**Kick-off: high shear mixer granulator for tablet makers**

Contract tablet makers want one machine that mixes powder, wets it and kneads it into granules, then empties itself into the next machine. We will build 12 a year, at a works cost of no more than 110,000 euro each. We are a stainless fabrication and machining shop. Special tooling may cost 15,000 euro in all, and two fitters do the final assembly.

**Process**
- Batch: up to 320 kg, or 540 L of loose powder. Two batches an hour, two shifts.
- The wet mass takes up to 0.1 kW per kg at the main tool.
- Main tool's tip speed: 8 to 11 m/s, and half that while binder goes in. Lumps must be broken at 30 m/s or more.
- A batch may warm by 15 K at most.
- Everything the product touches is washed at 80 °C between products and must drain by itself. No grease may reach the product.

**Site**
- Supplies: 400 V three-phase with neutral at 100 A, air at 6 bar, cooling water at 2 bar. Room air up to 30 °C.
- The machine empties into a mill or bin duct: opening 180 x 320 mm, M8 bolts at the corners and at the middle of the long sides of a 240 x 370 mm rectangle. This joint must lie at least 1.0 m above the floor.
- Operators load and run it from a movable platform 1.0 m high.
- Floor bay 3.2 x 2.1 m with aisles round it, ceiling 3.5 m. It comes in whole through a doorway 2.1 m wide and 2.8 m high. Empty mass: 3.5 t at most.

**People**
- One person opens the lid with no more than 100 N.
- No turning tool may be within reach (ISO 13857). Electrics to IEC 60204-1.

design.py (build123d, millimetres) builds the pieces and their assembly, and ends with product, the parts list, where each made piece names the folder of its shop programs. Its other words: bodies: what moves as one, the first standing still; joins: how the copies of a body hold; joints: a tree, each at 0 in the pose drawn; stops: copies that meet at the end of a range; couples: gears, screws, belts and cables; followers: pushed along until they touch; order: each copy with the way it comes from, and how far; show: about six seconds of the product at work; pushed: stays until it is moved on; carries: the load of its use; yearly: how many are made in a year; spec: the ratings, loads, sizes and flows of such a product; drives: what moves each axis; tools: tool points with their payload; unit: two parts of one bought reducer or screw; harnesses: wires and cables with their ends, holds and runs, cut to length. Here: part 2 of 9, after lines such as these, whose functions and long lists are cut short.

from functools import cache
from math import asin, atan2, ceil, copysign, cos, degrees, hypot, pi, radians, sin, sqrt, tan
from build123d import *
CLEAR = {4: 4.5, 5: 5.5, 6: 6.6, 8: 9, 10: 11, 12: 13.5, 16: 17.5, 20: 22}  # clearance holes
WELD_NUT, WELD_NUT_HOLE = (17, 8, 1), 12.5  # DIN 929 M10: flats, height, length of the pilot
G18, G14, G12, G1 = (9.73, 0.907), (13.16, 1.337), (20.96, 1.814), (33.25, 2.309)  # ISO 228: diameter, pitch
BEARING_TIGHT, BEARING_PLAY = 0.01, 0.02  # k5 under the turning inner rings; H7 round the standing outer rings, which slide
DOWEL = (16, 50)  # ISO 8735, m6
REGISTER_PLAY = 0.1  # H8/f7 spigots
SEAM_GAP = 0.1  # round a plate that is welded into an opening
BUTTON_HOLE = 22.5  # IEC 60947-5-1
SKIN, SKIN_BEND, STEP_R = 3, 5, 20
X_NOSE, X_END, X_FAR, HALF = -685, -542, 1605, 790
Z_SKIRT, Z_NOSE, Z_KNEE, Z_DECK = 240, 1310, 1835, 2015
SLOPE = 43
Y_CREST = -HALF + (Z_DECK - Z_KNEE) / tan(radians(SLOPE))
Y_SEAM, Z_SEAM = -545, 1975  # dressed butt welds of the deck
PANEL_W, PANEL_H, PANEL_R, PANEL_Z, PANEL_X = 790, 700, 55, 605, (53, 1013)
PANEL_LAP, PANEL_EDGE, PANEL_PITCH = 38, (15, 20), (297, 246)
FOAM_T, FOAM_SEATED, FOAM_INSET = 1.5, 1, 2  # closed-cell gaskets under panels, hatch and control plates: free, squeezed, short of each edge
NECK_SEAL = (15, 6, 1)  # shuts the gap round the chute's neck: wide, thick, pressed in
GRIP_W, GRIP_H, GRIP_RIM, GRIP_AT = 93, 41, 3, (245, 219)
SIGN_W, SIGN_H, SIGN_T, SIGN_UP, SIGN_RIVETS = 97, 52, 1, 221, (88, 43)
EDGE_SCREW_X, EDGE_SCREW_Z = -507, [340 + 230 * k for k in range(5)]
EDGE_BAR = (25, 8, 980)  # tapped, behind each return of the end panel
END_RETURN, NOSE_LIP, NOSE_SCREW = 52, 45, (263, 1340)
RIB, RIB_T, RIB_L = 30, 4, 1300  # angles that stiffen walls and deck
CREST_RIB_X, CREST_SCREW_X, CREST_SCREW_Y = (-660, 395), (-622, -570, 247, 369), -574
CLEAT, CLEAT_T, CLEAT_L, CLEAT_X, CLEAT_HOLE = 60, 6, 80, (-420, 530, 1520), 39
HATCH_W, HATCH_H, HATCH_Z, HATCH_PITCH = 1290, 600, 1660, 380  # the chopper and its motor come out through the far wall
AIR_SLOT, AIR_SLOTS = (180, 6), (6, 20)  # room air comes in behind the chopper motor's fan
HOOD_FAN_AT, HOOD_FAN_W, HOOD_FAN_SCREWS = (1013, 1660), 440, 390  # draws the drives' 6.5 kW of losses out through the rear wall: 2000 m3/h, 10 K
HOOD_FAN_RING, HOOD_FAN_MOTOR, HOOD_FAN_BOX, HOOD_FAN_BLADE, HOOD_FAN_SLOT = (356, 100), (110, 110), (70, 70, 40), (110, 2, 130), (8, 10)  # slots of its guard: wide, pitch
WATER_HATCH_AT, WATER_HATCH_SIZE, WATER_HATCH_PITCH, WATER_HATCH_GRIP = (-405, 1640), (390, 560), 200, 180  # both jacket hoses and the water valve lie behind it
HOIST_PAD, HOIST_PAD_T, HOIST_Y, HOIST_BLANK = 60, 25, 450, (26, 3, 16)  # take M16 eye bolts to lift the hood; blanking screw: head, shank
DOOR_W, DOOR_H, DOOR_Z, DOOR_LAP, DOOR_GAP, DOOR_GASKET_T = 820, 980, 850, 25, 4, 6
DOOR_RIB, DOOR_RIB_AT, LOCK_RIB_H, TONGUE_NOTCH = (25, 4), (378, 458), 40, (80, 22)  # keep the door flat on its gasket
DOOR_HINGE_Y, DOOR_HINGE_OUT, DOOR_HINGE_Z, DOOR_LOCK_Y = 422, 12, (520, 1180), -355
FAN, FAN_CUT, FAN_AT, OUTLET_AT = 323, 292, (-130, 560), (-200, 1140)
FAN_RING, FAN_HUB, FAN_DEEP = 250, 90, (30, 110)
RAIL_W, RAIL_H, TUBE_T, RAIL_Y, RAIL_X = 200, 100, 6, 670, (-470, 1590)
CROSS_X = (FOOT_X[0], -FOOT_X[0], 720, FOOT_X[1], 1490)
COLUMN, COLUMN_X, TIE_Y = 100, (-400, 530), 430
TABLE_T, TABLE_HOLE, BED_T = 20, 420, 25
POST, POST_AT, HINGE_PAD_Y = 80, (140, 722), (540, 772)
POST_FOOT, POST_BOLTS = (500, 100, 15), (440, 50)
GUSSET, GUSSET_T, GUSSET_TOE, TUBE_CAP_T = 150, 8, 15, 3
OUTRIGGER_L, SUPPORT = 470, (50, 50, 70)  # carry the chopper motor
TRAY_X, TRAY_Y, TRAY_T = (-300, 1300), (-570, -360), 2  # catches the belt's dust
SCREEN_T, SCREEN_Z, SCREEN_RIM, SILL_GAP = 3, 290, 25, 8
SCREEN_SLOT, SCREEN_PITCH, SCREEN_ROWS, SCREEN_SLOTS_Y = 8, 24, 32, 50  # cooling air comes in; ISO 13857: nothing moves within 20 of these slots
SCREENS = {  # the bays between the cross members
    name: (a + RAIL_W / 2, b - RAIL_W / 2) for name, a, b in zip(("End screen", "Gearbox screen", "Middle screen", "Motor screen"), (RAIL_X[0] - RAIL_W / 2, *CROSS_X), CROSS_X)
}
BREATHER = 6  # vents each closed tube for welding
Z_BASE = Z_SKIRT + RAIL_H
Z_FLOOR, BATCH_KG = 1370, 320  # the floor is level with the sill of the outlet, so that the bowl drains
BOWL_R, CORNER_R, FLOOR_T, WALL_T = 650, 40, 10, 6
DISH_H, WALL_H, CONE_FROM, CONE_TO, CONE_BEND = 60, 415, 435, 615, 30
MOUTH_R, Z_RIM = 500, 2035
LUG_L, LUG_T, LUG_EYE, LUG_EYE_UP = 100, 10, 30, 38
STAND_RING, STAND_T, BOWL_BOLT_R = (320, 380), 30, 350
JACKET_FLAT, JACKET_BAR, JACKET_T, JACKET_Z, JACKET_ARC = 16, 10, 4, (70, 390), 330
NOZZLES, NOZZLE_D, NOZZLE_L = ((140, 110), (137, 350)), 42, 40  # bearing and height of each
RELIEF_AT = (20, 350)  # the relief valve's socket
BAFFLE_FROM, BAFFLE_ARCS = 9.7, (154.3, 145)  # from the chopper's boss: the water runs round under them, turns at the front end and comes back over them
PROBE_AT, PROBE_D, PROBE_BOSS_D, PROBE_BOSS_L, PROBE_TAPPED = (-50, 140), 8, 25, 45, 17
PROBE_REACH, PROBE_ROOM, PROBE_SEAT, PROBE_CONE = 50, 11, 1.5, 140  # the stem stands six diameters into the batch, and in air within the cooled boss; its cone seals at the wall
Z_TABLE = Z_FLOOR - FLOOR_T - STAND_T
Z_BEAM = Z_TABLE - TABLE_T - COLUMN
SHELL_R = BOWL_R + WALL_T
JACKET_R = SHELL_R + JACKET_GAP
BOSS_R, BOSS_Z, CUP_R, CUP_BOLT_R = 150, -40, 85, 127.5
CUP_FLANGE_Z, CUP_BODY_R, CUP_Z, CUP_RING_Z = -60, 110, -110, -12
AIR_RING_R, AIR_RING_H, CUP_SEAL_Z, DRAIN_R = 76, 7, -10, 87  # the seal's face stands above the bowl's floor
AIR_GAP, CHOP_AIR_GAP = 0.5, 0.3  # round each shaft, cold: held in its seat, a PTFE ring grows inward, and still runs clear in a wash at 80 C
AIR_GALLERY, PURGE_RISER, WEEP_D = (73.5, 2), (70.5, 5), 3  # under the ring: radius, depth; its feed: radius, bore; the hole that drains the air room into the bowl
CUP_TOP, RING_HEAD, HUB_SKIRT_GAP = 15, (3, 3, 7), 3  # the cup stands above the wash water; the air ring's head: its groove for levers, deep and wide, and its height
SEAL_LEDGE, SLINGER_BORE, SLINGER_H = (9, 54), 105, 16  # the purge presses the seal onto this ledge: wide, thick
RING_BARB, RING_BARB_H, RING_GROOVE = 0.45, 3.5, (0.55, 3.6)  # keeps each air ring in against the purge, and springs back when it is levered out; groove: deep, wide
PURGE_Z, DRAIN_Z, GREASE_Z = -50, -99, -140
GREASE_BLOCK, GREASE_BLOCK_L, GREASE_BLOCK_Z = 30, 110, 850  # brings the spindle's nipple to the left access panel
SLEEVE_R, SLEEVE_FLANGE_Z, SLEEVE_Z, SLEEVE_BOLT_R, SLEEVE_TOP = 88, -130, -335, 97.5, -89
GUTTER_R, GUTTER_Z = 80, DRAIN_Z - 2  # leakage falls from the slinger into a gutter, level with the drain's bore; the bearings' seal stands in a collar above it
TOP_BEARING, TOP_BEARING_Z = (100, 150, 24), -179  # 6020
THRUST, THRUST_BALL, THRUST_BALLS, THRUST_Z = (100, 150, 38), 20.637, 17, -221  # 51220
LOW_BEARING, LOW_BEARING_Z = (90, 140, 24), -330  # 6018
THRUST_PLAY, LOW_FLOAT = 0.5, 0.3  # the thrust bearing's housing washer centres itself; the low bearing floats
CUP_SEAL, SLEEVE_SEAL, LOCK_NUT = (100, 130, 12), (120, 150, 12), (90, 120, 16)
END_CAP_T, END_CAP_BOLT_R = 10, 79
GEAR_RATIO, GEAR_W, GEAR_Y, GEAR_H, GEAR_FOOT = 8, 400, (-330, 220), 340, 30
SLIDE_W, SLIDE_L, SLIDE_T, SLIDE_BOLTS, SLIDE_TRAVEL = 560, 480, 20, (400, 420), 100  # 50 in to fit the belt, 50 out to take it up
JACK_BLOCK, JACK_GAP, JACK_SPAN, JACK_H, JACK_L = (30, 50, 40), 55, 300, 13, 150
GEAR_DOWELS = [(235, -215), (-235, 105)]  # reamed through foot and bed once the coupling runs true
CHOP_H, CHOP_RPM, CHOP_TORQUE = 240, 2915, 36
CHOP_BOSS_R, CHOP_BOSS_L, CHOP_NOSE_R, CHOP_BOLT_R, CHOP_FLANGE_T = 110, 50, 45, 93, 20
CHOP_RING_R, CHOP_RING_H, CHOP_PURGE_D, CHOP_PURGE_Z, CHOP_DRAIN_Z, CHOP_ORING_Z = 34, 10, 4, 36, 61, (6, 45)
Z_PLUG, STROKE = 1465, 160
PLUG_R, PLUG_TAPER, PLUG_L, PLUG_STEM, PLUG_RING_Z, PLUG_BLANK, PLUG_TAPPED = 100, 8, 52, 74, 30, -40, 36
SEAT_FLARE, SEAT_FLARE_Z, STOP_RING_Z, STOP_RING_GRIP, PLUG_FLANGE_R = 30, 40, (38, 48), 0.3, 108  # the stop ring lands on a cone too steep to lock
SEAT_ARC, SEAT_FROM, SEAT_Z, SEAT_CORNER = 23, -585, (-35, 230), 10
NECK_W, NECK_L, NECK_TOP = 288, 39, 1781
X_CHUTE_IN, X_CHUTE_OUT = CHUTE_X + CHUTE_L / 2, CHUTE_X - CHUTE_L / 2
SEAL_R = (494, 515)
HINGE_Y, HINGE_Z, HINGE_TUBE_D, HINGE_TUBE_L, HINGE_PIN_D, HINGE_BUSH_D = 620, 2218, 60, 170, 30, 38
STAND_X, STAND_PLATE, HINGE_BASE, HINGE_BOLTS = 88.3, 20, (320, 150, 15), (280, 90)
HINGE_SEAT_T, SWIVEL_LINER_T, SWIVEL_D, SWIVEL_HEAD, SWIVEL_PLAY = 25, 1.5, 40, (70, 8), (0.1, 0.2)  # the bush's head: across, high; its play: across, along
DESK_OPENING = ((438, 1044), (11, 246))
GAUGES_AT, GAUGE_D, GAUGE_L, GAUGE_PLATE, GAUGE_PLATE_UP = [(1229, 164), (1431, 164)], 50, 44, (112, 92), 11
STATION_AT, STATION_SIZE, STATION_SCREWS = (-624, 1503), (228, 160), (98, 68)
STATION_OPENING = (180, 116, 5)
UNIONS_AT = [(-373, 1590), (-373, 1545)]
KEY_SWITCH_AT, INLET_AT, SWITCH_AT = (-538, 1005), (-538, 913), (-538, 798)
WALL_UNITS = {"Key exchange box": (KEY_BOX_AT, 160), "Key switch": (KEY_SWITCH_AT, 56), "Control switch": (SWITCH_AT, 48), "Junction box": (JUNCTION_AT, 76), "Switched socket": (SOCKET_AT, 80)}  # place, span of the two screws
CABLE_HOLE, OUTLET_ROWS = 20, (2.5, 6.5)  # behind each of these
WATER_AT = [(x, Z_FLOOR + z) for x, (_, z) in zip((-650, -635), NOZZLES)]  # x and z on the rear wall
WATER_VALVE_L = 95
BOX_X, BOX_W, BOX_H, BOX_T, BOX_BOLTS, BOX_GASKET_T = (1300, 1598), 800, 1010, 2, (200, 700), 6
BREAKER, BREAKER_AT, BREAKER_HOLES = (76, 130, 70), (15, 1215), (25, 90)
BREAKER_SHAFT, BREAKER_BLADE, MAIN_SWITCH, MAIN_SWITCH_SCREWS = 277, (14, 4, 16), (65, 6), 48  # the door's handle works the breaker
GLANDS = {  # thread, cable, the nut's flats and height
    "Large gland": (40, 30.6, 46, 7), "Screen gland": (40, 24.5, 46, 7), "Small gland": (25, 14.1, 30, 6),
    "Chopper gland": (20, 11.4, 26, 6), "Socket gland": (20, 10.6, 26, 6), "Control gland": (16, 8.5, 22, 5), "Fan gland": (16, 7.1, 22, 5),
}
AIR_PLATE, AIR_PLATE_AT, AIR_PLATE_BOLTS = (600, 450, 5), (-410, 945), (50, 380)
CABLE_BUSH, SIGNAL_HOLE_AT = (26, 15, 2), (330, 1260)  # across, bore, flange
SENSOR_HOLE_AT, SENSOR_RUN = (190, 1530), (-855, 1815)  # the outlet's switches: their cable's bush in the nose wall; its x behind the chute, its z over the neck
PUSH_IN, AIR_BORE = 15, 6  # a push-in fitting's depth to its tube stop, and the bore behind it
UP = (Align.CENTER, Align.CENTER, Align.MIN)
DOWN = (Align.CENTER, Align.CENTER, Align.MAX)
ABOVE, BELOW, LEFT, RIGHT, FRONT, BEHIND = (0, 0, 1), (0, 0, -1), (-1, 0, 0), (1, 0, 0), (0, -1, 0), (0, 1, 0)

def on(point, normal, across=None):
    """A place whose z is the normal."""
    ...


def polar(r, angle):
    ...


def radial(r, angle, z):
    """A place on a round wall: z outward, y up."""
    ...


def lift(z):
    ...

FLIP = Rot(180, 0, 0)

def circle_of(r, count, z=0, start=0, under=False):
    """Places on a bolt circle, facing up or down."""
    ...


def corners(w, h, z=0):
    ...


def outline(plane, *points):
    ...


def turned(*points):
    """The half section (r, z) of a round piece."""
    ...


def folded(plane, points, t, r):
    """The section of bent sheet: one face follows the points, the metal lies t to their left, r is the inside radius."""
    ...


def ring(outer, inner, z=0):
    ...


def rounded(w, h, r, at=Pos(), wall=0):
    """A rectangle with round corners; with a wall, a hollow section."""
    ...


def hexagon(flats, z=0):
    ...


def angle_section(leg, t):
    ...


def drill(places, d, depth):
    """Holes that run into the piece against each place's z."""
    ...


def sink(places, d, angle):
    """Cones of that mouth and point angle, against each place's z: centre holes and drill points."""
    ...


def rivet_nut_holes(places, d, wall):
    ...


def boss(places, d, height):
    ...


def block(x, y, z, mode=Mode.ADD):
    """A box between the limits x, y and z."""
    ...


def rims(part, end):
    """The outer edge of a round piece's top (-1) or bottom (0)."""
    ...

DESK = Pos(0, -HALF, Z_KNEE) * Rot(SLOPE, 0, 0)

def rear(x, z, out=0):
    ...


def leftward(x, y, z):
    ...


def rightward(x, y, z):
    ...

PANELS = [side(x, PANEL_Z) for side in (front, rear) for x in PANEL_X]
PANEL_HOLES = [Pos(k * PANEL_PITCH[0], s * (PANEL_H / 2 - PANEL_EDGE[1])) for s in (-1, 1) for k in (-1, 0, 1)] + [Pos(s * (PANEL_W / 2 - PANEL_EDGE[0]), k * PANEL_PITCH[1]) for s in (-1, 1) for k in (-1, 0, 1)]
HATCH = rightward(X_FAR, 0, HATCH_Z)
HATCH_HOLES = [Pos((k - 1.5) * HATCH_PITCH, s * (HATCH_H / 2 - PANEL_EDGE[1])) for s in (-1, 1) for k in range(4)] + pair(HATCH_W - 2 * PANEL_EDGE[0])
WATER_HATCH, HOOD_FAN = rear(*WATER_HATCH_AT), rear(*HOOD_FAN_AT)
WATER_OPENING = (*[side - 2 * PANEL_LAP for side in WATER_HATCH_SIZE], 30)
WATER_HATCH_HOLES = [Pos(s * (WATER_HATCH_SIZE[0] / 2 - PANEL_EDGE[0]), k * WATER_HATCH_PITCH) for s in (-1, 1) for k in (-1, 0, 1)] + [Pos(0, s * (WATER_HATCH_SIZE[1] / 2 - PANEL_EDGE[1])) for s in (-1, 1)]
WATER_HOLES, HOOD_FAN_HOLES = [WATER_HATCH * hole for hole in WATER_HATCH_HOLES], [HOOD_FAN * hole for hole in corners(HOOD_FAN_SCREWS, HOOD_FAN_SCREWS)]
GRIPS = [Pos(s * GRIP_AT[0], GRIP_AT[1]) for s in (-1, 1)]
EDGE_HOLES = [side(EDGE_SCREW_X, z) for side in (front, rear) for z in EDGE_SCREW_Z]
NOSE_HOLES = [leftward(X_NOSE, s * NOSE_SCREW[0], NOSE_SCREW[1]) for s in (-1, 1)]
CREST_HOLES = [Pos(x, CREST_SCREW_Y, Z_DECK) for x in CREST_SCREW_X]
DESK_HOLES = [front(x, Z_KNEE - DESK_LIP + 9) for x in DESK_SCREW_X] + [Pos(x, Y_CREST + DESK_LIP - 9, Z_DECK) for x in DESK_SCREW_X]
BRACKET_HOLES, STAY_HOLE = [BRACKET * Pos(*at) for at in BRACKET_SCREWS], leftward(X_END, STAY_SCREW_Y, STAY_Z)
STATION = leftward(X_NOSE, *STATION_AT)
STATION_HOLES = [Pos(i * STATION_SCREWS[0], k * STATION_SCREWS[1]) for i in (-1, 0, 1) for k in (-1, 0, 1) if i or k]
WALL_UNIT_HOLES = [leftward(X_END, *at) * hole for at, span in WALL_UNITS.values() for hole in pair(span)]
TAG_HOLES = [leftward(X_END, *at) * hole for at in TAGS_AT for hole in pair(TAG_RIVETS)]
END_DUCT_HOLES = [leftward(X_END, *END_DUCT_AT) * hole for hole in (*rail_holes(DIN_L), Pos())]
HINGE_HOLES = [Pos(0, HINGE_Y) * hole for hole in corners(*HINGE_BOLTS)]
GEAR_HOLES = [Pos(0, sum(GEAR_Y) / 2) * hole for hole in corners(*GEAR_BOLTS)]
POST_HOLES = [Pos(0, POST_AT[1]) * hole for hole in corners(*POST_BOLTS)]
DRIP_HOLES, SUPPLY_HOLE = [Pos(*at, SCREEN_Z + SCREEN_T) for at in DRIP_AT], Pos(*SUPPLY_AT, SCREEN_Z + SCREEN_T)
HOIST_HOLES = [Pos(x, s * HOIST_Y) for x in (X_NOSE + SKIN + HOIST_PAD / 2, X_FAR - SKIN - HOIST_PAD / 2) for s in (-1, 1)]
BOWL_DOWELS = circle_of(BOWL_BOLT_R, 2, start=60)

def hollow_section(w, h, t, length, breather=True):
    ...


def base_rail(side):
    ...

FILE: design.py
def make_rear_rail():
    return base_rail(1)


@cache
def make_cross_member():
    return hollow_section(RAIL_W, RAIL_H, TUBE_T, 2 * RAIL_Y - RAIL_W)


def make_end_member():
    with BuildPart() as member:
        add(make_cross_member())
        rivet_nut_holes([on((0, RAIL_H / 2, RAIL_Y - RAIL_W / 2), (0, 1, 0), (1, 0, 0)) * hole for hole in corners(BOX_BOLTS[0] / 2, BOX_BOLTS[1])], 8, TUBE_T)
    return member.part


@cache
def make_column():
    return hollow_section(COLUMN, COLUMN, TUBE_T, Z_BEAM - Z_BASE)


def make_air_column():
    with BuildPart() as column:
        add(make_column())
        rivet_nut_holes([radial(COLUMN / 2, 0, AIR_PLATE_AT[1] - Z_BASE) * hole for hole in corners(*AIR_PLATE_BOLTS)], 8, TUBE_T)
    return column.part


@cache
def make_head_beam():
    return hollow_section(COLUMN, COLUMN, TUBE_T, 2 * RAIL_Y + COLUMN, breather=False)


@cache
def make_tie_beam():
    return hollow_section(COLUMN, COLUMN, TUBE_T, COLUMN_X[1] - COLUMN_X[0] - COLUMN)


def make_outrigger():
    return hollow_section(COLUMN, COLUMN, TUBE_T, OUTRIGGER_L, breather=False)


def make_support_block():
    with BuildPart() as support:
        Box(*SUPPORT, align=UP)
        drill([lift(SUPPORT[2])], 16, 44)
    return support.part


def make_belt_tray():
    with BuildPart() as tray:
        extrude(rounded(TRAY_X[1] - TRAY_X[0], TRAY_Y[1] - TRAY_Y[0], 10), TRAY_T)
    return tray.part


def screen_centre(name):
    return Pos(sum(SCREENS[name]) / 2, 0, SCREEN_Z)


def floor_screen(name, hole=None, d=CABLE_HOLE):
    """Shuts a bay of the base frame against hands from below."""
    bay = SCREENS[name][1] - SCREENS[name][0]
    with BuildPart() as screen:
        with BuildSketch():
            RectangleRounded(bay - 2 * SEAM_GAP, 2 * (RAIL_Y - SEAM_GAP) - RAIL_W, 2 * TUBE_T)
            with Locations((0, SCREEN_SLOTS_Y)), GridLocations(0, SCREEN_PITCH, 1, SCREEN_ROWS):
                SlotOverall(bay - 2 * SCREEN_RIM, SCREEN_SLOT, mode=Mode.SUBTRACT)
        extrude(amount=SCREEN_T)
        if hole:
            drill([screen_centre(name).inverse() * hole], d, SCREEN_T)
    return screen.part


def make_end_screen():
    return floor_screen("End screen", DRIP_HOLES[0])


def make_gearbox_screen():
    return floor_screen("Gearbox screen")


def make_middle_screen():
    return floor_screen("Middle screen", DRIP_HOLES[1])


def make_motor_screen():
    return floor_screen("Motor screen", SUPPLY_HOLE, GLANDS["Large gland"][0] + 0.5)


def tube_cap(w, h):
    """Lies flush in the end of a hollow section, so that no powder gathers there."""
    with BuildPart() as cap:
        extrude(rounded(w - 2 * (TUBE_T + SEAM_GAP), h - 2 * (TUBE_T + SEAM_GAP), TUBE_T), -TUBE_CAP_T)
        drill([Pos()], BREATHER, TUBE_CAP_T)
    return cap.part


@cache
def make_rail_cap():
    return tube_cap(RAIL_W, RAIL_H)


@cache
def make_beam_cap():
    return tube_cap(COLUMN, COLUMN)


@cache
def make_gusset():
    with BuildPart() as gusset:  # its corner is cut off to clear the column's weld
        extrude(outline(Plane.XY, (GUSSET_TOE, 0), (GUSSET, 0), (GUSSET, GUSSET_TOE), (GUSSET_TOE, GUSSET), (0, GUSSET), (0, GUSSET_TOE)), GUSSET_T / 2, both=True)
    return gusset.part


GREASE_PORTS = [radial(GREASE_BLOCK / 2, bearing, GREASE_BLOCK_L - GREASE_BLOCK / 2) for bearing in (0, 180)]


def make_grease_block():
    with BuildPart() as arm:
        Box(GREASE_BLOCK, GREASE_BLOCK, GREASE_BLOCK_L, align=UP)
        drill(GREASE_PORTS[:1], G18[0], GREASE_BLOCK)  # G1/8 right through
    return arm.part


def make_table():
    with BuildPart() as table:
        with BuildSketch():
            with Locations((sum(COLUMN_X) / 2, 0)):
                Rectangle(COLUMN_X[1] - COLUMN_X[0] + COLUMN, 2 * RAIL_Y + COLUMN)
            with Locations((0, POST_AT[1])):
                Rectangle(*POST_FOOT[:2])  # carries the hinge posts
            fillet(vertices(), 12)
            Circle(TABLE_HOLE / 2, mode=Mode.SUBTRACT)
        extrude(amount=TABLE_T)
        drill(circle_of(BOWL_BOLT_R, 6, TABLE_T, 30), CLEAR[16], TABLE_T)
        drill([lift(TABLE_T) * hole for hole in POST_HOLES], 16, TABLE_T)
        drill([lift(TABLE_T) * hole for hole in BOWL_DOWELS], DOWEL[0], TABLE_T)
    return table.part


def make_gearbox_bed():
    with BuildPart() as bed:
        extrude(rounded(2 * CROSS_X[1] + RAIL_W - 50, GEAR_Y[1] - GEAR_Y[0] + 40, 15, Pos(0, sum(GEAR_Y) / 2)), BED_T)
        drill([lift(BED_T) * hole for hole in GEAR_HOLES], 20, BED_T)
        drill([Pos(*at, BED_T) for at in GEAR_DOWELS], DOWEL[0], BED_T)
    return bed.part


def make_motor_bed():
    behind, ahead = JACK_GAP + JACK_BLOCK[0], SLIDE_TRAVEL / 2
    with BuildPart() as bed:  # it ends at the jack blocks, so that a spanner can turn their nuts
        extrude(rounded(behind + SLIDE_W + ahead, SLIDE_L + 20, 15, Pos((ahead - behind) / 2, 0)), BED_T)
        drill(corners(*SLIDE_BOLTS, BED_T), 16, BED_T)
    return bed.part


@cache
def make_jack_block():
    with BuildPart() as jack:
        Box(*JACK_BLOCK, align=UP)
        drill([radial(JACK_BLOCK[0] / 2, 0, JACK_H)], 16, JACK_BLOCK[0])
    return jack.part


@cache
def make_hinge_post():
    return hollow_section(POST, POST, TUBE_T, Z_DECK - SKIN - TABLE_T - Z_TABLE - POST_FOOT[2])


def make_post_foot():
    with BuildPart() as foot:  # the hinge pad overhangs the bowl, so the posts are bolted on after it
        extrude(rounded(*POST_FOOT[:2], 12), POST_FOOT[2])
        drill(corners(*POST_BOLTS, POST_FOOT[2]), CLEAR[16], POST_FOOT[2])
    return foot.part


def make_hinge_pad():
    with BuildPart() as pad:
        extrude(rounded(2 * POST_AT[0] + POST + 20, HINGE_PAD_Y[1] - HINGE_PAD_Y[0], 12, Pos(0, sum(HINGE_PAD_Y) / 2 - HINGE_Y)), TABLE_T)
        drill(corners(*HINGE_BOLTS, TABLE_T), 12, TABLE_T)
        drill([lift(TABLE_T)], 16, TABLE_T)
    return pad.part


# ======== Cabinet


def side_wall_cuts(panels, edge_holes):
    """The step under the overhang, the access openings and the screw holes of a long wall."""
    with BuildSketch(Plane.XZ) as step:
        Polygon((X_NOSE - 10, 0), (X_END, 0), (X_END, Z_NOSE), (X_NOSE - 10, Z_NOSE), align=None)
        fillet(step.vertices().sort_by_distance((X_END, Z_NOSE))[0], STEP_R)
    extrude(step.sketch, HALF, both=True, mode=Mode.SUBTRACT)
    for panel in panels:
        extrude(rounded(PANEL_W - 2 * PANEL_LAP, PANEL_H - 2 * PANEL_LAP, 30, panel), -SKIN, mode=Mode.SUBTRACT)
        rivet_nut_holes([panel * hole for hole in PANEL_HOLES], 6, SKIN)
    drill(edge_holes, CLEAR[8], SKIN)


def make_front_skin():
    (x0, x1), (u0, u1) = DESK_OPENING
    with BuildPart() as skin:
        extrude(folded(Plane.YZ.offset(X_NOSE), [(-HALF, Z_SKIRT), (-HALF, Z_KNEE), (Y_CREST, Z_DECK), (Y_SEAM, Z_DECK)], -SKIN, SKIN_BEND), X_FAR - X_NOSE, dir=(1, 0, 0))
        side_wall_cuts(PANELS[:2], EDGE_HOLES[:5])
        extrude(rounded(x1 - x0, u1 - u0, 4, DESK * Pos((x0 + x1) / 2, (u0 + u1) / 2)), -SKIN, mode=Mode.SUBTRACT)
        rivet_nut_holes(DESK_HOLES + BRACKET_HOLES, 6, SKIN)
        drill([DESK * Pos(*at) for at in GAUGES_AT], GAUGE_D + 0.5, SKIN)
        drill(CREST_HOLES, CLEAR[10], SKIN)
    return skin.part


def make_deck():
    with BuildPart() as deck:
        extrude(folded(Plane.YZ.offset(X_NOSE), [(Y_SEAM, 0), (HALF, 0), (HALF, Z_SEAM - Z_DECK)], -SKIN, SKIN_BEND), X_FAR - X_NOSE, dir=(1, 0, 0))
        drill([Pos()], 2 * (MOUTH_R + WALL_T + 3), SKIN)
        drill(HINGE_HOLES, CLEAR[12] + 2, SKIN)
        drill([Pos(0, HINGE_Y)], SWIVEL_D + 2, SKIN)
        drill(HOIST_HOLES, CLEAR[16], SKIN)
    return deck.part


def make_rear_skin():
    with BuildPart() as skin:
        block((X_NOSE, X_FAR), (HALF - SKIN, HALF), (Z_SKIRT, Z_SEAM))
        side_wall_cuts(PANELS[2:], EDGE_HOLES[5:])
        drill([rear(*at) for at in WATER_AT], NOZZLE_D + 0.2, SKIN)
        extrude(rounded(*WATER_OPENING, WATER_HATCH), -SKIN, mode=Mode.SUBTRACT)
        drill([HOOD_FAN], HOOD_FAN_RING[0] + 4, SKIN)
        rivet_nut_holes(WATER_HOLES + HOOD_FAN_HOLES, 6, SKIN)
    return skin.part


def end_wall(x, foot):
    """An end wall's outline, which lies inside front skin, deck and rear skin."""
    y, top = HALF - SKIN, Z_DECK - SKIN
    with BuildSketch(Plane.YZ.offset(x)) as wall:
        Polygon((-y, foot), (y, foot), (y, top), (Y_CREST + SKIN * tan(radians(SLOPE / 2)), top), (-y, Z_KNEE - SKIN * tan(radians(45 - SLOPE / 2))), align=None)
        fillet(wall.vertices().sort_by(Axis.Y)[2:], SKIN_BEND)
    return wall.sketch


def make_nose_wall():
    with BuildPart() as wall:
        extrude(end_wall(X_NOSE, Z_NOSE), SKIN)
        extrude(rounded(NECK_W + 2, 2 * (NECK_TOP + 1 - Z_NOSE), 2, leftward(X_NOSE, 0, Z_NOSE)), -SKIN, mode=Mode.SUBTRACT)  # drops over the chute's neck
        extrude(rounded(*STATION_OPENING, STATION), -SKIN, mode=Mode.SUBTRACT)
        rivet_nut_holes([STATION * hole for hole in STATION_HOLES], 6, SKIN)
        drill(NOSE_HOLES, CLEAR[6], SKIN)
        drill([leftward(X_NOSE, *at) for at in UNIONS_AT], 16, SKIN)
        drill([leftward(X_NOSE, *SENSOR_HOLE_AT)], CABLE_HOLE, SKIN)
    return wall.part


def make_neck_seal():
    (wide, t, press), top = NECK_SEAL, NECK_TOP - Z_NOSE
    with BuildPart() as seal:
        block((-NECK_W / 2 - wide, NECK_W / 2 + wide), (NOSE_LIP + FOAM_INSET, top + wide), (0, t))
        extrude(rounded(NECK_W - 2 * press, 2 * (top - press), SKIN_BEND), t, mode=Mode.SUBTRACT)
    return seal.part


def cover_gasket(w, h, r, opening, holes):
    """Stuck under a screwed cover, round the opening (width, height, radius) that this shuts."""
    with BuildPart() as gasket:
        extrude(rounded(w - 2 * FOAM_INSET, h - 2 * FOAM_INSET, r), -FOAM_T)
        extrude(rounded(*opening), -FOAM_T, mode=Mode.SUBTRACT)
        drill(holes, CLEAR[6], FOAM_T)
    return gasket.part


@cache
def make_panel_gasket():
    return cover_gasket(PANEL_W, PANEL_H, PANEL_R, (PANEL_W - 2 * PANEL_LAP, PANEL_H - 2 * PANEL_LAP, 30), PANEL_HOLES)


def make_hatch_gasket():
    return cover_gasket(HATCH_W, HATCH_H, PANEL_R, (HATCH_W - 2 * PANEL_LAP, HATCH_H - 2 * PANEL_LAP, 30), HATCH_HOLES)


def make_button_gasket():
    return cover_gasket(*STATION_SIZE, 6, STATION_OPENING, STATION_HOLES)


def make_water_hatch_gasket():
    return cover_gasket(*WATER_HATCH_SIZE, PANEL_R, WATER_OPENING, WATER_HATCH_HOLES)


def make_water_hatch():
    with BuildPart() as hatch:
        with BuildSketch():
            RectangleRounded(*WATER_HATCH_SIZE, PANEL_R)
            with Locations((0, WATER_HATCH_GRIP)):
                Rectangle(GRIP_W - 2 * GRIP_RIM, GRIP_H - 2 * GRIP_RIM, mode=Mode.SUBTRACT)
        extrude(amount=SKIN)
        drill([lift(SKIN) * hole for hole in WATER_HATCH_HOLES], 7, SKIN)
    return hatch.part


def make_hood_fan():
    (d, deep), (motor, length), (gap, pitch) = HOOD_FAN_RING, HOOD_FAN_MOTOR, HOOD_FAN_SLOT
    with BuildPart() as fan:  # ISO 13857: the blades run 30 behind the guard
        extrude(rounded(HOOD_FAN_W, HOOD_FAN_W, 15), SKIN)
        for bore in range(motor + 6, d - 2 * gap, 2 * pitch):
            extrude(ring(bore + 2 * gap, bore), SKIN, mode=Mode.SUBTRACT)
        with PolarLocations(0, 2, 45, 180):
            Box(d, 2 * gap, SKIN, align=UP)  # spokes
        extrude(ring(d, d - 3), -deep)
        boss([FLIP], motor, length)
        with Locations(lift(-length)):
            Box(*HOOD_FAN_BOX, align=DOWN)  # terminal box
        with Locations(*[radial(motor / 2 - 20, 72 * k, -length / 2) * Rot(0, 0, 30) for k in range(5)]):
            Box(*HOOD_FAN_BLADE, align=UP)
        drill(corners(HOOD_FAN_SCREWS, HOOD_FAN_SCREWS, SKIN), 7, SKIN)
    return fan.part


def make_far_wall():
    with BuildPart() as wall:
        extrude(end_wall(X_FAR - SKIN, Z_SKIRT), SKIN)
        extrude(rounded(DOOR_W - 2 * DOOR_LAP, DOOR_H - 2 * DOOR_LAP, 15, rightward(X_FAR, 0, DOOR_Z)), -SKIN, mode=Mode.SUBTRACT)
        extrude(rounded(HATCH_W - 2 * PANEL_LAP, HATCH_H - 2 * PANEL_LAP, 30, HATCH), -SKIN, mode=Mode.SUBTRACT)
        rivet_nut_holes([HATCH * hole for hole in HATCH_HOLES], 6, SKIN)
    return wall.part


def make_chopper_hatch():
    with BuildPart() as hatch:
        with BuildSketch():
            RectangleRounded(HATCH_W, HATCH_H, PANEL_R)
            with GridLocations(AIR_SLOT[0] + 20, 3 * AIR_SLOT[1], *AIR_SLOTS):
                SlotOverall(*AIR_SLOT, mode=Mode.SUBTRACT)
            with Locations(*GRIPS):
                Rectangle(GRIP_W - 2 * GRIP_RIM, GRIP_H - 2 * GRIP_RIM, mode=Mode.SUBTRACT)
        extrude(amount=SKIN)
        drill([lift(SKIN) * hole for hole in HATCH_HOLES], 7, SKIN)
    return hatch.part


def make_end_panel():
    y, lip, relief = HALF - SKIN, X_NOSE + SKIN, Z_NOSE - 20
    with BuildPart() as panel:
        extrude(folded(Plane.XY.offset(Z_SKIRT), [(X_END + END_RETURN, y), (X_END, y), (X_END, -y), (X_END + END_RETURN, -y)], SKIN, SKIN_BEND), relief - Z_SKIRT, dir=(0, 0, 1))
        block((X_END, X_END + SKIN), (-y + 10, y - 10), (relief, relief + SKIN))  # between the bend reliefs
        extrude(folded(Plane.XZ, [(X_END, relief + SKIN), (X_END, Z_NOSE), (lip, Z_NOSE), (lip, Z_NOSE + NOSE_LIP)], -SKIN, SKIN_BEND), y - 0.5, both=True)
        block((X_NOSE, X_CHUTE_IN + NECK_L + 1), (-NECK_W / 2 - 1, NECK_W / 2 + 1), (Z_NOSE, Z_NOSE + NOSE_LIP), Mode.SUBTRACT)
        drill(EDGE_HOLES, CLEAR[8], 2 * SKIN)
        rivet_nut_holes([hole * lift(-SKIN) for hole in NOSE_HOLES] + [STAY_HOLE], 6, SKIN)
        drill(WALL_UNIT_HOLES + END_DUCT_HOLES, CLEAR[5], SKIN)
        drill(TAG_HOLES, 3.1, SKIN)
        drill([leftward(X_END, *at) for at, _ in WALL_UNITS.values()] + [leftward(X_END, *SIGNAL_HOLE_AT)], CABLE_HOLE, SKIN)
        drill([leftward(X_END, *INLET_AT)], 21.5, SKIN)
    return panel.part


def make_end_sill():
    with BuildPart() as sill:  # shuts the gap between end panel and frame
        extrude(rounded(RAIL_X[0] - SILL_GAP - X_END - SKIN, 2 * (HALF - 2 * SKIN - SKIN_BEND), 3), SKIN)
    return sill.part


@cache
def make_hoist_pad():
    with BuildPart() as pad:
        Box(HOIST_PAD, HOIST_PAD, HOIST_PAD_T, align=DOWN)
        drill([Pos()], 16, HOIST_PAD_T)
    return pad.part


@cache
def make_edge_bar():
    w, t, length = EDGE_BAR
    with BuildPart() as bar:
        Box(w, length, t, align=DOWN)
        drill([Pos(0, z - EDGE_SCREW_Z[2]) for z in EDGE_SCREW_Z], 8, t)
    return bar.part


@cache
def make_rib():
    with BuildPart() as rib:
        extrude(angle_section(RIB, RIB_T), RIB_L)
    return rib.part


def make_crest_rib():
    with BuildPart() as rib:
        extrude(angle_section(RIB, RIB_T), CREST_RIB_X[1] - CREST_RIB_X[0])
        drill([on((RIB / 2, 0, x - CREST_RIB_X[0]), (0, -1, 0)) for x in CREST_SCREW_X], WELD_NUT_HOLE, RIB_T)
    return rib.part


@cache
def make_cleat():
    with BuildPart() as cleat:
        extrude(angle_section(CLEAT, CLEAT_T), CLEAT_L / 2, both=True)
        drill([on((CLEAT_HOLE, 0, 0), (0, -1, 0))], CLEAR[10], CLEAT_T)
    return cleat.part


def make_deck_collar():
    with BuildPart() as collar:  # bedded in sealant, it closes the gap round the bowl's neck
        extrude(ring(2 * SEAL_R[1] + 8, 2 * (MOUTH_R + WALL_T) + 1), SKIN)
    return collar.part


@cache
def make_access_panel():
    with BuildPart() as panel:
        extrude(rounded(PANEL_W, PANEL_H, PANEL_R), SKIN / 2, both=True)
        drill([lift(SKIN / 2) * hole for hole in PANEL_HOLES + [Pos(-PANEL_PITCH[0], -PANEL_PITCH[1])]], 7, SKIN)
        with Locations(*GRIPS):
            Box(GRIP_W - 2 * GRIP_RIM, GRIP_H - 2 * GRIP_RIM, SKIN, mode=Mode.SUBTRACT)
    return panel.part


def make_sign_panel():
    with BuildPart() as panel:
        add(make_access_panel())
        drill([Pos(0, SIGN_UP) * hole for hole in corners(*SIGN_RIVETS, SKIN / 2)], 3.1, SKIN)
    return panel.part


def make_warning_sign():
    with BuildPart() as sign:
        extrude(rounded(SIGN_W, SIGN_H, 2), SIGN_T)
        drill(corners(*SIGN_RIVETS, SIGN_T), 3.1, SIGN_T)
    return sign.part


@cache
def make_recessed_grip():
    w, h = GRIP_W / 2 - GRIP_RIM - 0.1, GRIP_H / 2 - GRIP_RIM - 0.1
    with BuildPart() as grip:
        extrude(rounded(GRIP_W, GRIP_H, 2), 2)
        extrude(outline(Plane.YZ, (-h, 0), (-h, -7), (0, -26), (h, -26), (h, 0)), w, both=True)
        extrude(outline(Plane.YZ, (1.5 - h, 2), (1.5 - h, -3), (1, -24.5), (h - 1.5, -24.5), (h - 1.5, 2)), w - 1.5, both=True, mode=Mode.SUBTRACT)
        for s in (-1, 1):  # barbs
            extrude(outline(Plane.XZ, (s * w, -SKIN), (s * (w + 0.7), -SKIN), (s * w, -SKIN - 5)), 8, both=True)
    return grip.part


def make_door():
    handle = Pos(BREAKER_AT[0], BREAKER_AT[1] - DOOR_Z, SKIN)
    with BuildPart() as door:
        extrude(rounded(DOOR_W, DOOR_H, 30), SKIN)
        with Locations(*[(y, z - DOOR_Z) for y, z in (FAN_AT, OUTLET_AT)]):
            Box(FAN_CUT, FAN_CUT, SKIN, align=UP, mode=Mode.SUBTRACT)
        drill([Pos(DOOR_LOCK_Y, 0, SKIN)], BUTTON_HOLE, SKIN)
        drill([handle], BUTTON_HOLE, SKIN)
        drill([handle * hole for hole in corners(MAIN_SWITCH_SCREWS, MAIN_SWITCH_SCREWS)], CLEAR[5], SKIN)
    return door.part


@cache
def make_door_rib():
    high, t = DOOR_RIB
    with BuildPart() as rib:
        Box(2 * DOOR_RIB_AT[0] - t, t, high, align=UP)
    return rib.part


def make_lock_rib():
    t = DOOR_RIB[1]
    with BuildPart() as rib:
        with BuildSketch(Plane.XZ):
            Rectangle(2 * DOOR_RIB_AT[1] + t, LOCK_RIB_H, align=(Align.CENTER, Align.MIN))
            RectangleRounded(TONGUE_NOTCH[0], 2 * TONGUE_NOTCH[1], 3, mode=Mode.SUBTRACT)
        extrude(amount=t / 2, both=True)
    return rib.part


def make_door_gasket():
    with BuildPart() as gasket:
        extrude(rounded(DOOR_W - 10, DOOR_H - 10, 25, wall=15), DOOR_GASKET_T)
    return gasket.part


def make_box_gasket():
    with BuildPart() as gasket:  # inside the far wall; the switch box's edges sink into it
        extrude(rounded(BOX_W + 16, BOX_H + 16, 13, wall=11), BOX_GASKET_T)
    return gasket.part


@cache
def make_door_hinge_leaf():
    with BuildPart() as leaf:  # the pin stands along z; the wall lies toward -x
        boss([lift(-40)], 16, 40)
        block((-DOOR_HINGE_OUT, -3), (0, 30), (-40, 0))
        boss([Pos()], 8, 32)
    return leaf.part


@cache
def make_door_hinge_knuckle():
    with BuildPart() as knuckle:
        boss([Pos()], 16, 40)
        block((DOOR_GAP + SKIN - DOOR_HINGE_OUT, -1), (-42, 0), (0, 40))
        drill([FLIP], 8.1, 34)
    return knuckle.part


def make_cam_lock():
    with BuildPart() as lock:
        revolve(turned((5, -18), (11, -18), (11, 0), (14, 0), (13, 5), (5, 5)), Axis.Z)
    return lock.part

def make_cam_lock_spindle():
    with BuildPart() as spindle:
        boss([lift(-18)], 9.9, 23)
        block((-3.5, 3.5), (-3.5, 3.5), (5, 11))  # for a square key
        boss([lift(-24)], 8, 6)
    return spindle.part


def make_cam_lock_tongue():
    grip = -2 * SKIN - DOOR_GAP
    with BuildPart() as tongue:
        extrude(folded(Plane.XZ, [(10, -18.1), (-21, -18.1), (-27, grip), (-41, grip)], 4, 1), 9, both=True)
        with BuildSketch(Plane.YZ):  # lead-ins that draw the door onto its gasket
            Polygon((3, grip), (9, grip - 2), (9, grip), align=None)
            mirror(about=Plane.YZ)
        extrude(amount=-41, mode=Mode.SUBTRACT)
        drill([lift(-18)], 8, 6)
    return tongue.part


def filter_grille(depth):
    half = FAN_CUT / 2 - 0.1
    with BuildPart() as grille:  # without its open-pored mat
        extrude(rounded(FAN, FAN, 6), 8)
        block((-half, half), (-half, half), (-depth, 0))
        block((2 - half, half - 2), (2 - half, half - 2), (-depth, 0), Mode.SUBTRACT)
        with GridLocations(0, 12, 1, 23):
            Box(FAN_CUT - 12, 8, 8, align=UP, mode=Mode.SUBTRACT)
        for s in (-1, 1):  # barbs
            extrude(outline(Plane.XZ, (s * half, -SKIN), (s * (half + 0.7), -SKIN), (s * half, -SKIN - 5)), 15, both=True)
    return grille.part


def make_filter_fan():
    mat, deep = FAN_DEEP
    with BuildPart() as fan:
        add(filter_grille(mat))
        block((1 - FAN_CUT / 2, FAN_CUT / 2 - 1), (1 - FAN_CUT / 2, FAN_CUT / 2 - 1), (-mat, 2 - mat))
        boss([lift(-deep)], FAN_RING, deep - mat)
        drill([lift(2 - mat)], FAN_RING - 6, deep)
        boss([lift(-deep)], FAN_HUB, deep - mat - 10)  # motor
        with Locations(lift(-deep)), PolarLocations(0, 3, angular_range=180):
            Box(FAN_RING - 3, 6, 6, align=UP)  # struts
        with Locations(*[radial(FAN_HUB / 2 - 12, 72 * k, -(mat + deep) / 2) * Rot(0, 0, 30) for k in range(5)]):
            Box(66, 2, 82, align=UP)  # blades
    return fan.part


def make_outlet_filter():
    return filter_grille(25)


# ======== Bowl


@cache
def bowl_room():
    """What the bowl holds up to the top of its straight wall; it shapes all that lies flush with the wall."""
    with BuildPart() as room:
        Cylinder(BOWL_R, WALL_H, align=UP, rotation=(0, 0, 90))
        fillet(rims(room, 0), CORNER_R)
    return room.part


SEAT_TOE, SEAT_HEEL = (SEAT_FROM, -SEAT_FROM * tan(radians(SEAT_ARC / 2))), polar(BOWL_R + FLOOR_T + 1, 180 - SEAT_ARC / 2)


def seat_plan():
    flank = [SEAT_TOE, SEAT_HEEL, (X_CHUTE_IN, SEAT_HEEL[1])]
    with BuildSketch(Plane.XY.offset(SEAT_Z[0])) as plan:
        Polygon(*flank, *[(x, -y) for x, y in flank[::-1]], align=None)
        fillet(plan.vertices().group_by(Axis.X)[-1], SEAT_CORNER)
    return plan.sketch


def plug_radius(out):
    return PLUG_R + out * tan(radians(PLUG_TAPER))


def flare_radius(out):
    return plug_radius(SEAT_FLARE_Z) + (out - SEAT_FLARE_Z) * tan(radians(SEAT_FLARE))


SEAT_MOUTH = -X_CHUTE_IN - BOWL_R


WALL_PORTS = [(radial(BOWL_R + CHOP_BOSS_L, *at), d + 0.2) for at, d in (((0, CHOP_H), 2 * CHOP_BOSS_R), (PROBE_AT, PROBE_BOSS_D))]


def wall_ports():
    """The holes for the chopper's and the probe's bosses."""
    for mouth, d in WALL_PORTS:
        drill([mouth], d, 2 * CHOP_BOSS_L)


def make_bowl_floor():
    with BuildPart() as floor:
        revolve(folded(Plane.XZ, [(BOSS_R, 0), (BOWL_R, 0), (BOWL_R, DISH_H)], -FLOOR_T, CORNER_R), Axis.Z)
        extrude(seat_plan(), SEAT_Z[1] - SEAT_Z[0], mode=Mode.SUBTRACT)
    return floor.part


def make_bowl_wall():
    with BuildPart() as wall:  # its seam lies over the outlet
        revolve(turned((-BOWL_R, DISH_H), (-SHELL_R, DISH_H), (-SHELL_R, WALL_H), (-BOWL_R, WALL_H)), Axis.Z)
        extrude(seat_plan(), SEAT_Z[1] - SEAT_Z[0], mode=Mode.SUBTRACT)
        wall_ports()
    return wall.part


def make_bowl_cone():
    with BuildPart() as cone:
        revolve(folded(Plane.XZ, [(BOWL_R, WALL_H), (BOWL_R, CONE_FROM), (MOUTH_R, CONE_TO), (MOUTH_R, Z_RIM - Z_FLOOR)], -WALL_T, CONE_BEND), Axis.Z)
    return cone.part


LUG = on(((BOWL_R + MOUTH_R) / 2, 0, (CONE_FROM + CONE_TO) / 2), (CONE_TO - CONE_FROM, 0, BOWL_R - MOUTH_R), BEHIND) * lift(WALL_T)


@cache
def make_lifting_lug():
    with BuildPart() as lug:  # stands on the bowl's cone
        with BuildSketch(Plane.YZ) as plate:
            Trapezoid(LUG_L, LUG_EYE_UP + LUG_EYE, 75, align=(Align.CENTER, Align.MIN))
            fillet(plate.vertices().group_by(Axis.Y)[-1], LUG_EYE)
            with Locations((0, LUG_EYE_UP)):
                Circle(LUG_EYE / 2, mode=Mode.SUBTRACT)
        extrude(amount=LUG_T / 2, both=True)
    return lug.part


def make_bowl_ring():
    with BuildPart() as stand:
        extrude(ring(2 * STAND_RING[1], 2 * STAND_RING[0]), STAND_T)
        drill(circle_of(BOWL_BOLT_R, 6, STAND_T, 30), 16, STAND_T)
        drill([lift(STAND_T) * hole for hole in BOWL_DOWELS], DOWEL[0], STAND_T)
    return stand.part


def make_floor_boss():
    with BuildPart() as pad:
        revolve(turned((CUP_R, 0), (CUP_R, BOSS_Z + 3), (CUP_R + 1, BOSS_Z), (BOSS_R - 0.05, BOSS_Z), (BOSS_R - 0.05, 0)), Axis.Z)
        drill(circle_of(CUP_BOLT_R, 8, BOSS_Z, 22.5, under=True), 12, 28)
    return pad.part


def make_outlet_seat():
    with BuildPart() as seat:
        extrude(seat_plan(), SEAT_Z[1] - SEAT_Z[0])
        add(bowl_room(), mode=Mode.SUBTRACT)
        with Locations(radial(BOWL_R - 50, 180, Z_PLUG - Z_FLOOR)):
            Cone(plug_radius(-50), plug_radius(70), 120, align=UP, mode=Mode.SUBTRACT)
        with Locations(radial(BOWL_R + SEAT_FLARE_Z, 180, Z_PLUG - Z_FLOOR)):
            Cone(flare_radius(SEAT_FLARE_Z), flare_radius(SEAT_MOUTH), SEAT_MOUTH - SEAT_FLARE_Z, align=UP, mode=Mode.SUBTRACT)
    return seat.part


def chopper_boss_blank():
    with BuildPart() as blank:
        revolve(turned((CHOP_NOSE_R, -10), (CHOP_BOSS_R, -10), (CHOP_BOSS_R, CHOP_BOSS_L), (CHOP_NOSE_R + 0.7, CHOP_BOSS_L), (CHOP_NOSE_R, CHOP_BOSS_L - 2)), Axis.Z)
    return blank.part


def make_chopper_boss():
    with BuildPart() as pad:
        add(chopper_boss_blank())
        with Locations(lift(-BOWL_R)):
            Cylinder(BOWL_R, 3 * CHOP_BOSS_R, rotation=(90, 0, 0), mode=Mode.SUBTRACT)  # flush with the wall
        drill(circle_of(CHOP_BOLT_R, 6, CHOP_BOSS_L), 12, 28)
        drill([radial(CHOP_BOSS_R, 90, CHOP_PURGE_Z)], G18[0], 12)
        drill([radial(CHOP_BOSS_R, 90, CHOP_PURGE_Z)], 6, CHOP_BOSS_R)
    return pad.part


def jacket_section(r0, r1, z0, z1, arc=JACKET_ARC):
    return outline(Plane.XZ.rotated((0, 0, -arc / 2)), (r0, z0), (r1, z0), (r1, z1), (r0, z1))


def make_jacket_shell():
    with BuildPart() as shell:
        revolve(jacket_section(JACKET_R, JACKET_R + JACKET_T, *JACKET_Z), Axis.Z, JACKET_ARC)
        wall_ports()
        drill([radial(JACKET_R + JACKET_T, *at) for at in (*NOZZLES, RELIEF_AT)], NOZZLE_D + 0.2, 2 * JACKET_T)
    return shell.part


def jacket_hoop(arc):
    with BuildPart() as hoop:
        revolve(jacket_section(SHELL_R + 0.1, JACKET_R - 0.1, 0, JACKET_BAR, arc), Axis.Z, arc)
    return hoop.part


@cache
def make_jacket_ring():
    return jacket_hoop(JACKET_ARC)


@cache
def make_jacket_bar():
    with BuildPart() as bar:
        Box(JACKET_BAR, JACKET_Z[1] - JACKET_Z[0] - 2 * JACKET_BAR, JACKET_FLAT)
    return bar.part


def make_jacket_baffle():
    return jacket_hoop(BAFFLE_ARCS[0])


def make_short_jacket_baffle():
    return jacket_hoop(BAFFLE_ARCS[1])


@cache
def make_water_socket():
    with BuildPart() as socket:  # G1 right through
        extrude(ring(NOZZLE_D, G1[0]), NOZZLE_L)
    return socket.part


WATER_VALVE_PLUG, RELIEF_PORT = on((0, 113, 55), BEHIND, RIGHT), on((0, -45, 32), FRONT)


def make_water_valve():
    stem = WATER_VALVE_PLUG * lift(-113)
    with BuildPart() as valve:  # G1 union at the inlet, G1 port at the outlet; the coil stands toward +y
        boss([FLIP], G1[0], 14)
        extrude(hexagon(46), 22)
        boss([Pos()], 40, WATER_VALVE_L)
        extrude(hexagon(41, WATER_VALVE_L), -14)
        boss([stem], 50, 35)  # diaphragm cover
        with Locations(stem * lift(35)):
            Box(36, 42, 50, align=UP)  # coil
            Box(28, 28, 78, align=UP)  # plug
        drill([lift(WATER_VALVE_L)], G1[0], 17)
        drill([lift(WATER_VALVE_L)], 20, WATER_VALVE_L + 14)
    return valve.part


def make_relief_valve():
    with BuildPart() as valve:  # G1 inlet; the seat is shut
        revolve(turned((0, -14), (G1[0] / 2, -14), (G1[0] / 2, 0), (20, 0), (20, 55), (15, 60), (15, 115), (10, 115), (10, 130), (0, 130)), Axis.Z)
        extrude(hexagon(41), 12)
        boss([RELIEF_PORT * FLIP], 20, 35)
        drill([lift(20)], 8, 34)
        drill([RELIEF_PORT], 10, PUSH_IN)
        drill([RELIEF_PORT], AIR_BORE, 50)
    return valve.part


def make_probe_boss():
    with BuildPart() as pad:
        extrude(ring(PROBE_BOSS_D, PROBE_D + 0.1), PROBE_BOSS_L)
        drill([lift(PROBE_BOSS_L)], G14[0], PROBE_TAPPED)  # G1/4
        drill([lift(PROBE_BOSS_L)], PROBE_ROOM, PROBE_BOSS_L - PROBE_SEAT)
        sink([lift(PROBE_SEAT)], PROBE_ROOM, PROBE_CONE)
    return pad.part


def make_temperature_probe():
    seat = lift(PROBE_SEAT - PROBE_BOSS_L)
    with BuildPart() as probe:
        with Locations(seat * FLIP):
            Cone(PROBE_ROOM / 2, 0, PROBE_ROOM / 2 / tan(radians(PROBE_CONE / 2)), align=UP)  # the PEEK sealing cone
        boss([seat], PROBE_ROOM, 8)
        Cylinder(PROBE_ROOM / 2 - 0.2, 3 * PROBE_BOSS_L, mode=Mode.INTERSECT)
        boss([FLIP], PROBE_D, PROBE_BOSS_L + PROBE_REACH)
        boss([lift(1) * FLIP], G14[0], 13)
        extrude(hexagon(19, 1), 8)
        boss([Pos()], 10, 35)
    return probe.part


# ======== Spindle and impeller


def ring_seat(r, deep):
    """An air ring's seat from its mouth inward, with the groove for the barb."""
    under, wide = RING_GROOVE
    return [(r, 0), (r, deep - wide), (r + under, deep - wide), (r + under, deep)]


def ring_section(r, high, shaft, gap):
    """An air ring from its barbed end to its head, which has a groove for levers; the purge air leaves through its gap round the shaft."""
    bore, seat, (deep, wide, head) = shaft / 2 + gap, r + 0.04, RING_HEAD
    barb = [(bore, 0), (r - 0.4, 0), (r + RING_BARB, RING_BARB_H - 1), (r + RING_BARB, RING_BARB_H), (seat, RING_BARB_H)]
    return barb + [(seat, high), (seat - deep, high), (seat - deep, high + wide), (seat, high + wide), (seat, high + head), (bore, high + head)]


def seal_seat(seal, start, deep, ledge):
    """From the air ring's seat inward: the air room, a lead-in, a shaft seal's seat and the ledge behind it. The seal is changed from the bowl's side."""
    r, (wide, thick) = seal[1] / 2, ledge
    return [(r + 1, start), (r + 1, deep - seal[2] - 3), (r, deep - seal[2] - 0.5), (r, deep), (r - wide, deep), (r - wide, deep + thick)]


CUP_PURGE, CUP_DRAIN = radial(BOSS_R - 5, -90, PURGE_Z), radial(CUP_BODY_R, -90, DRAIN_Z)
CUP_WEEP = radial(CUP_R, 90, CUP_SEAL_Z + CUP_SEAL[2] + WEEP_D / 2)  # level with the seal's face and opposite the feed, so that the purge sweeps the room dry


def make_seal_cup():
    r = CUP_R - REGISTER_PLAY / 2
    groove = [(r, CUP_RING_Z - 2.5), (CUP_R - 3.2, CUP_RING_Z - 2.5), (CUP_R - 3.2, CUP_RING_Z + 2.5), (r, CUP_RING_Z + 2.5)]
    outside = [(CUP_BODY_R, CUP_Z), (CUP_BODY_R, CUP_FLANGE_Z), (BOSS_R - 5, CUP_FLANGE_Z), (BOSS_R - 5, BOSS_Z), (r, BOSS_Z), *groove, (r, CUP_TOP - 3), (r - 1, CUP_TOP)]
    gallery = [(AIR_GALLERY[0], AIR_RING_H), (AIR_GALLERY[0], AIR_RING_H + AIR_GALLERY[1])]
    air_room = [(x, CUP_TOP - z) for x, z in ring_seat(AIR_RING_R, AIR_RING_H) + gallery + seal_seat(CUP_SEAL, gallery[1][1], CUP_TOP - CUP_SEAL_Z, SEAL_LEDGE)]
    drain_room = [(DRAIN_R, CUP_SEAL_Z - SEAL_LEDGE[1]), (DRAIN_R, CUP_Z)]
    with BuildPart() as cup:
        revolve(turned(*outside, *air_room, *drain_room), Axis.Z)
        drill(circle_of(CUP_BOLT_R, 8, BOSS_Z, 22.5), CLEAR[12], BOSS_Z - CUP_FLANGE_Z)
        drill(circle_of(SLEEVE_BOLT_R, 8, CUP_Z, 22.5, under=True), 10, 22)
        drill([CUP_PURGE, CUP_DRAIN], G18[0], 12)  # G1/8
        drill([CUP_DRAIN], 8, CUP_BODY_R - DRAIN_R + 5)
        drill([CUP_PURGE], 8, BOSS_R - PURGE_RISER[0])
        drill([Pos(0, -PURGE_RISER[0], CUP_TOP)], PURGE_RISER[1], CUP_TOP - PURGE_Z)
        drill([CUP_WEEP], WEEP_D, CUP_R / 2)
    return cup.part


def make_air_ring():
    with BuildPart() as throttle:
        revolve(turned(*ring_section(AIR_RING_R, AIR_RING_H, CUP_SEAL[0], AIR_GAP)), Axis.Z)
    return throttle.part


def make_bearing_sleeve():
    top, low, shoulder = (TOP_BEARING[1] + BEARING_PLAY) / 2, (LOW_BEARING[1] + BEARING_PLAY) / 2, LOW_BEARING_Z + LOW_BEARING[2] + LOW_FLOAT
    outside = [(SLEEVE_R, SLEEVE_Z), (SLEEVE_R, SLEEVE_FLANGE_Z), (CUP_BODY_R, SLEEVE_FLANGE_Z), (CUP_BODY_R, CUP_Z), (DRAIN_R - 0.02, CUP_Z), (DRAIN_R - 0.02, GUTTER_Z - 1), (DRAIN_R - 1, GUTTER_Z)]
    collar = [(GUTTER_R, GUTTER_Z), (GUTTER_R, SLEEVE_TOP - 1), (GUTTER_R - 1, SLEEVE_TOP)]
    upper = [(top + 1, SLEEVE_TOP), (top, SLEEVE_TOP - 1), (top, TOP_BEARING_Z - 1), (top + THRUST_PLAY, TOP_BEARING_Z - 3), (top + THRUST_PLAY, THRUST_Z)]
    lower = [(56, THRUST_Z), (56, THRUST_Z - 20), (64, shoulder), (low, shoulder), (low, SLEEVE_Z + 1), (low + 1, SLEEVE_Z)]
    with BuildPart() as sleeve:
        revolve(turned(*outside, *collar, *upper, *lower), Axis.Z)
        drill(circle_of(SLEEVE_BOLT_R, 8, CUP_Z, 22.5), CLEAR[10], CUP_Z - SLEEVE_FLANGE_Z)
        drill(circle_of(END_CAP_BOLT_R, 6, SLEEVE_Z, under=True), 6, 15)
        drill([radial(SLEEVE_R, -90, GREASE_Z)], G18[0], 16)
    return sleeve.part


def make_bearing_cap():
    r = LOW_BEARING[1] / 2 - 0.05
    with BuildPart() as cap:  # its bore is a grease gap round the shaft
        revolve(turned((43, -26), (70, -26), (70, -END_CAP_T), (SLEEVE_R, -END_CAP_T), (SLEEVE_R, 0), (r, 0), (r, 4.5), (63, 4.5), (63, -18), (43, -18)), Axis.Z)
        drill(circle_of(END_CAP_BOLT_R, 6), CLEAR[6], END_CAP_T)
    return cap.part


def stepped(start, *steps):
    """A shaft's half section from its steps (diameter, upper end), both ends chamfered; two diameters make a cone."""
    points, z = [], start
    for d, end in steps:
        low, high = d if isinstance(d, tuple) else (d, d)
        points += [p for p in ((low / 2, z), (high / 2, end)) if p not in points]
        z = end
    (r0, _), (r1, _) = points[0], points[-1]
    return turned((0, start), (r0 - 1.5, start), (r0, start + 1.5), *points[1:-1], (r1, z - 1.5), (r1 - 1.5, z), (0, z))
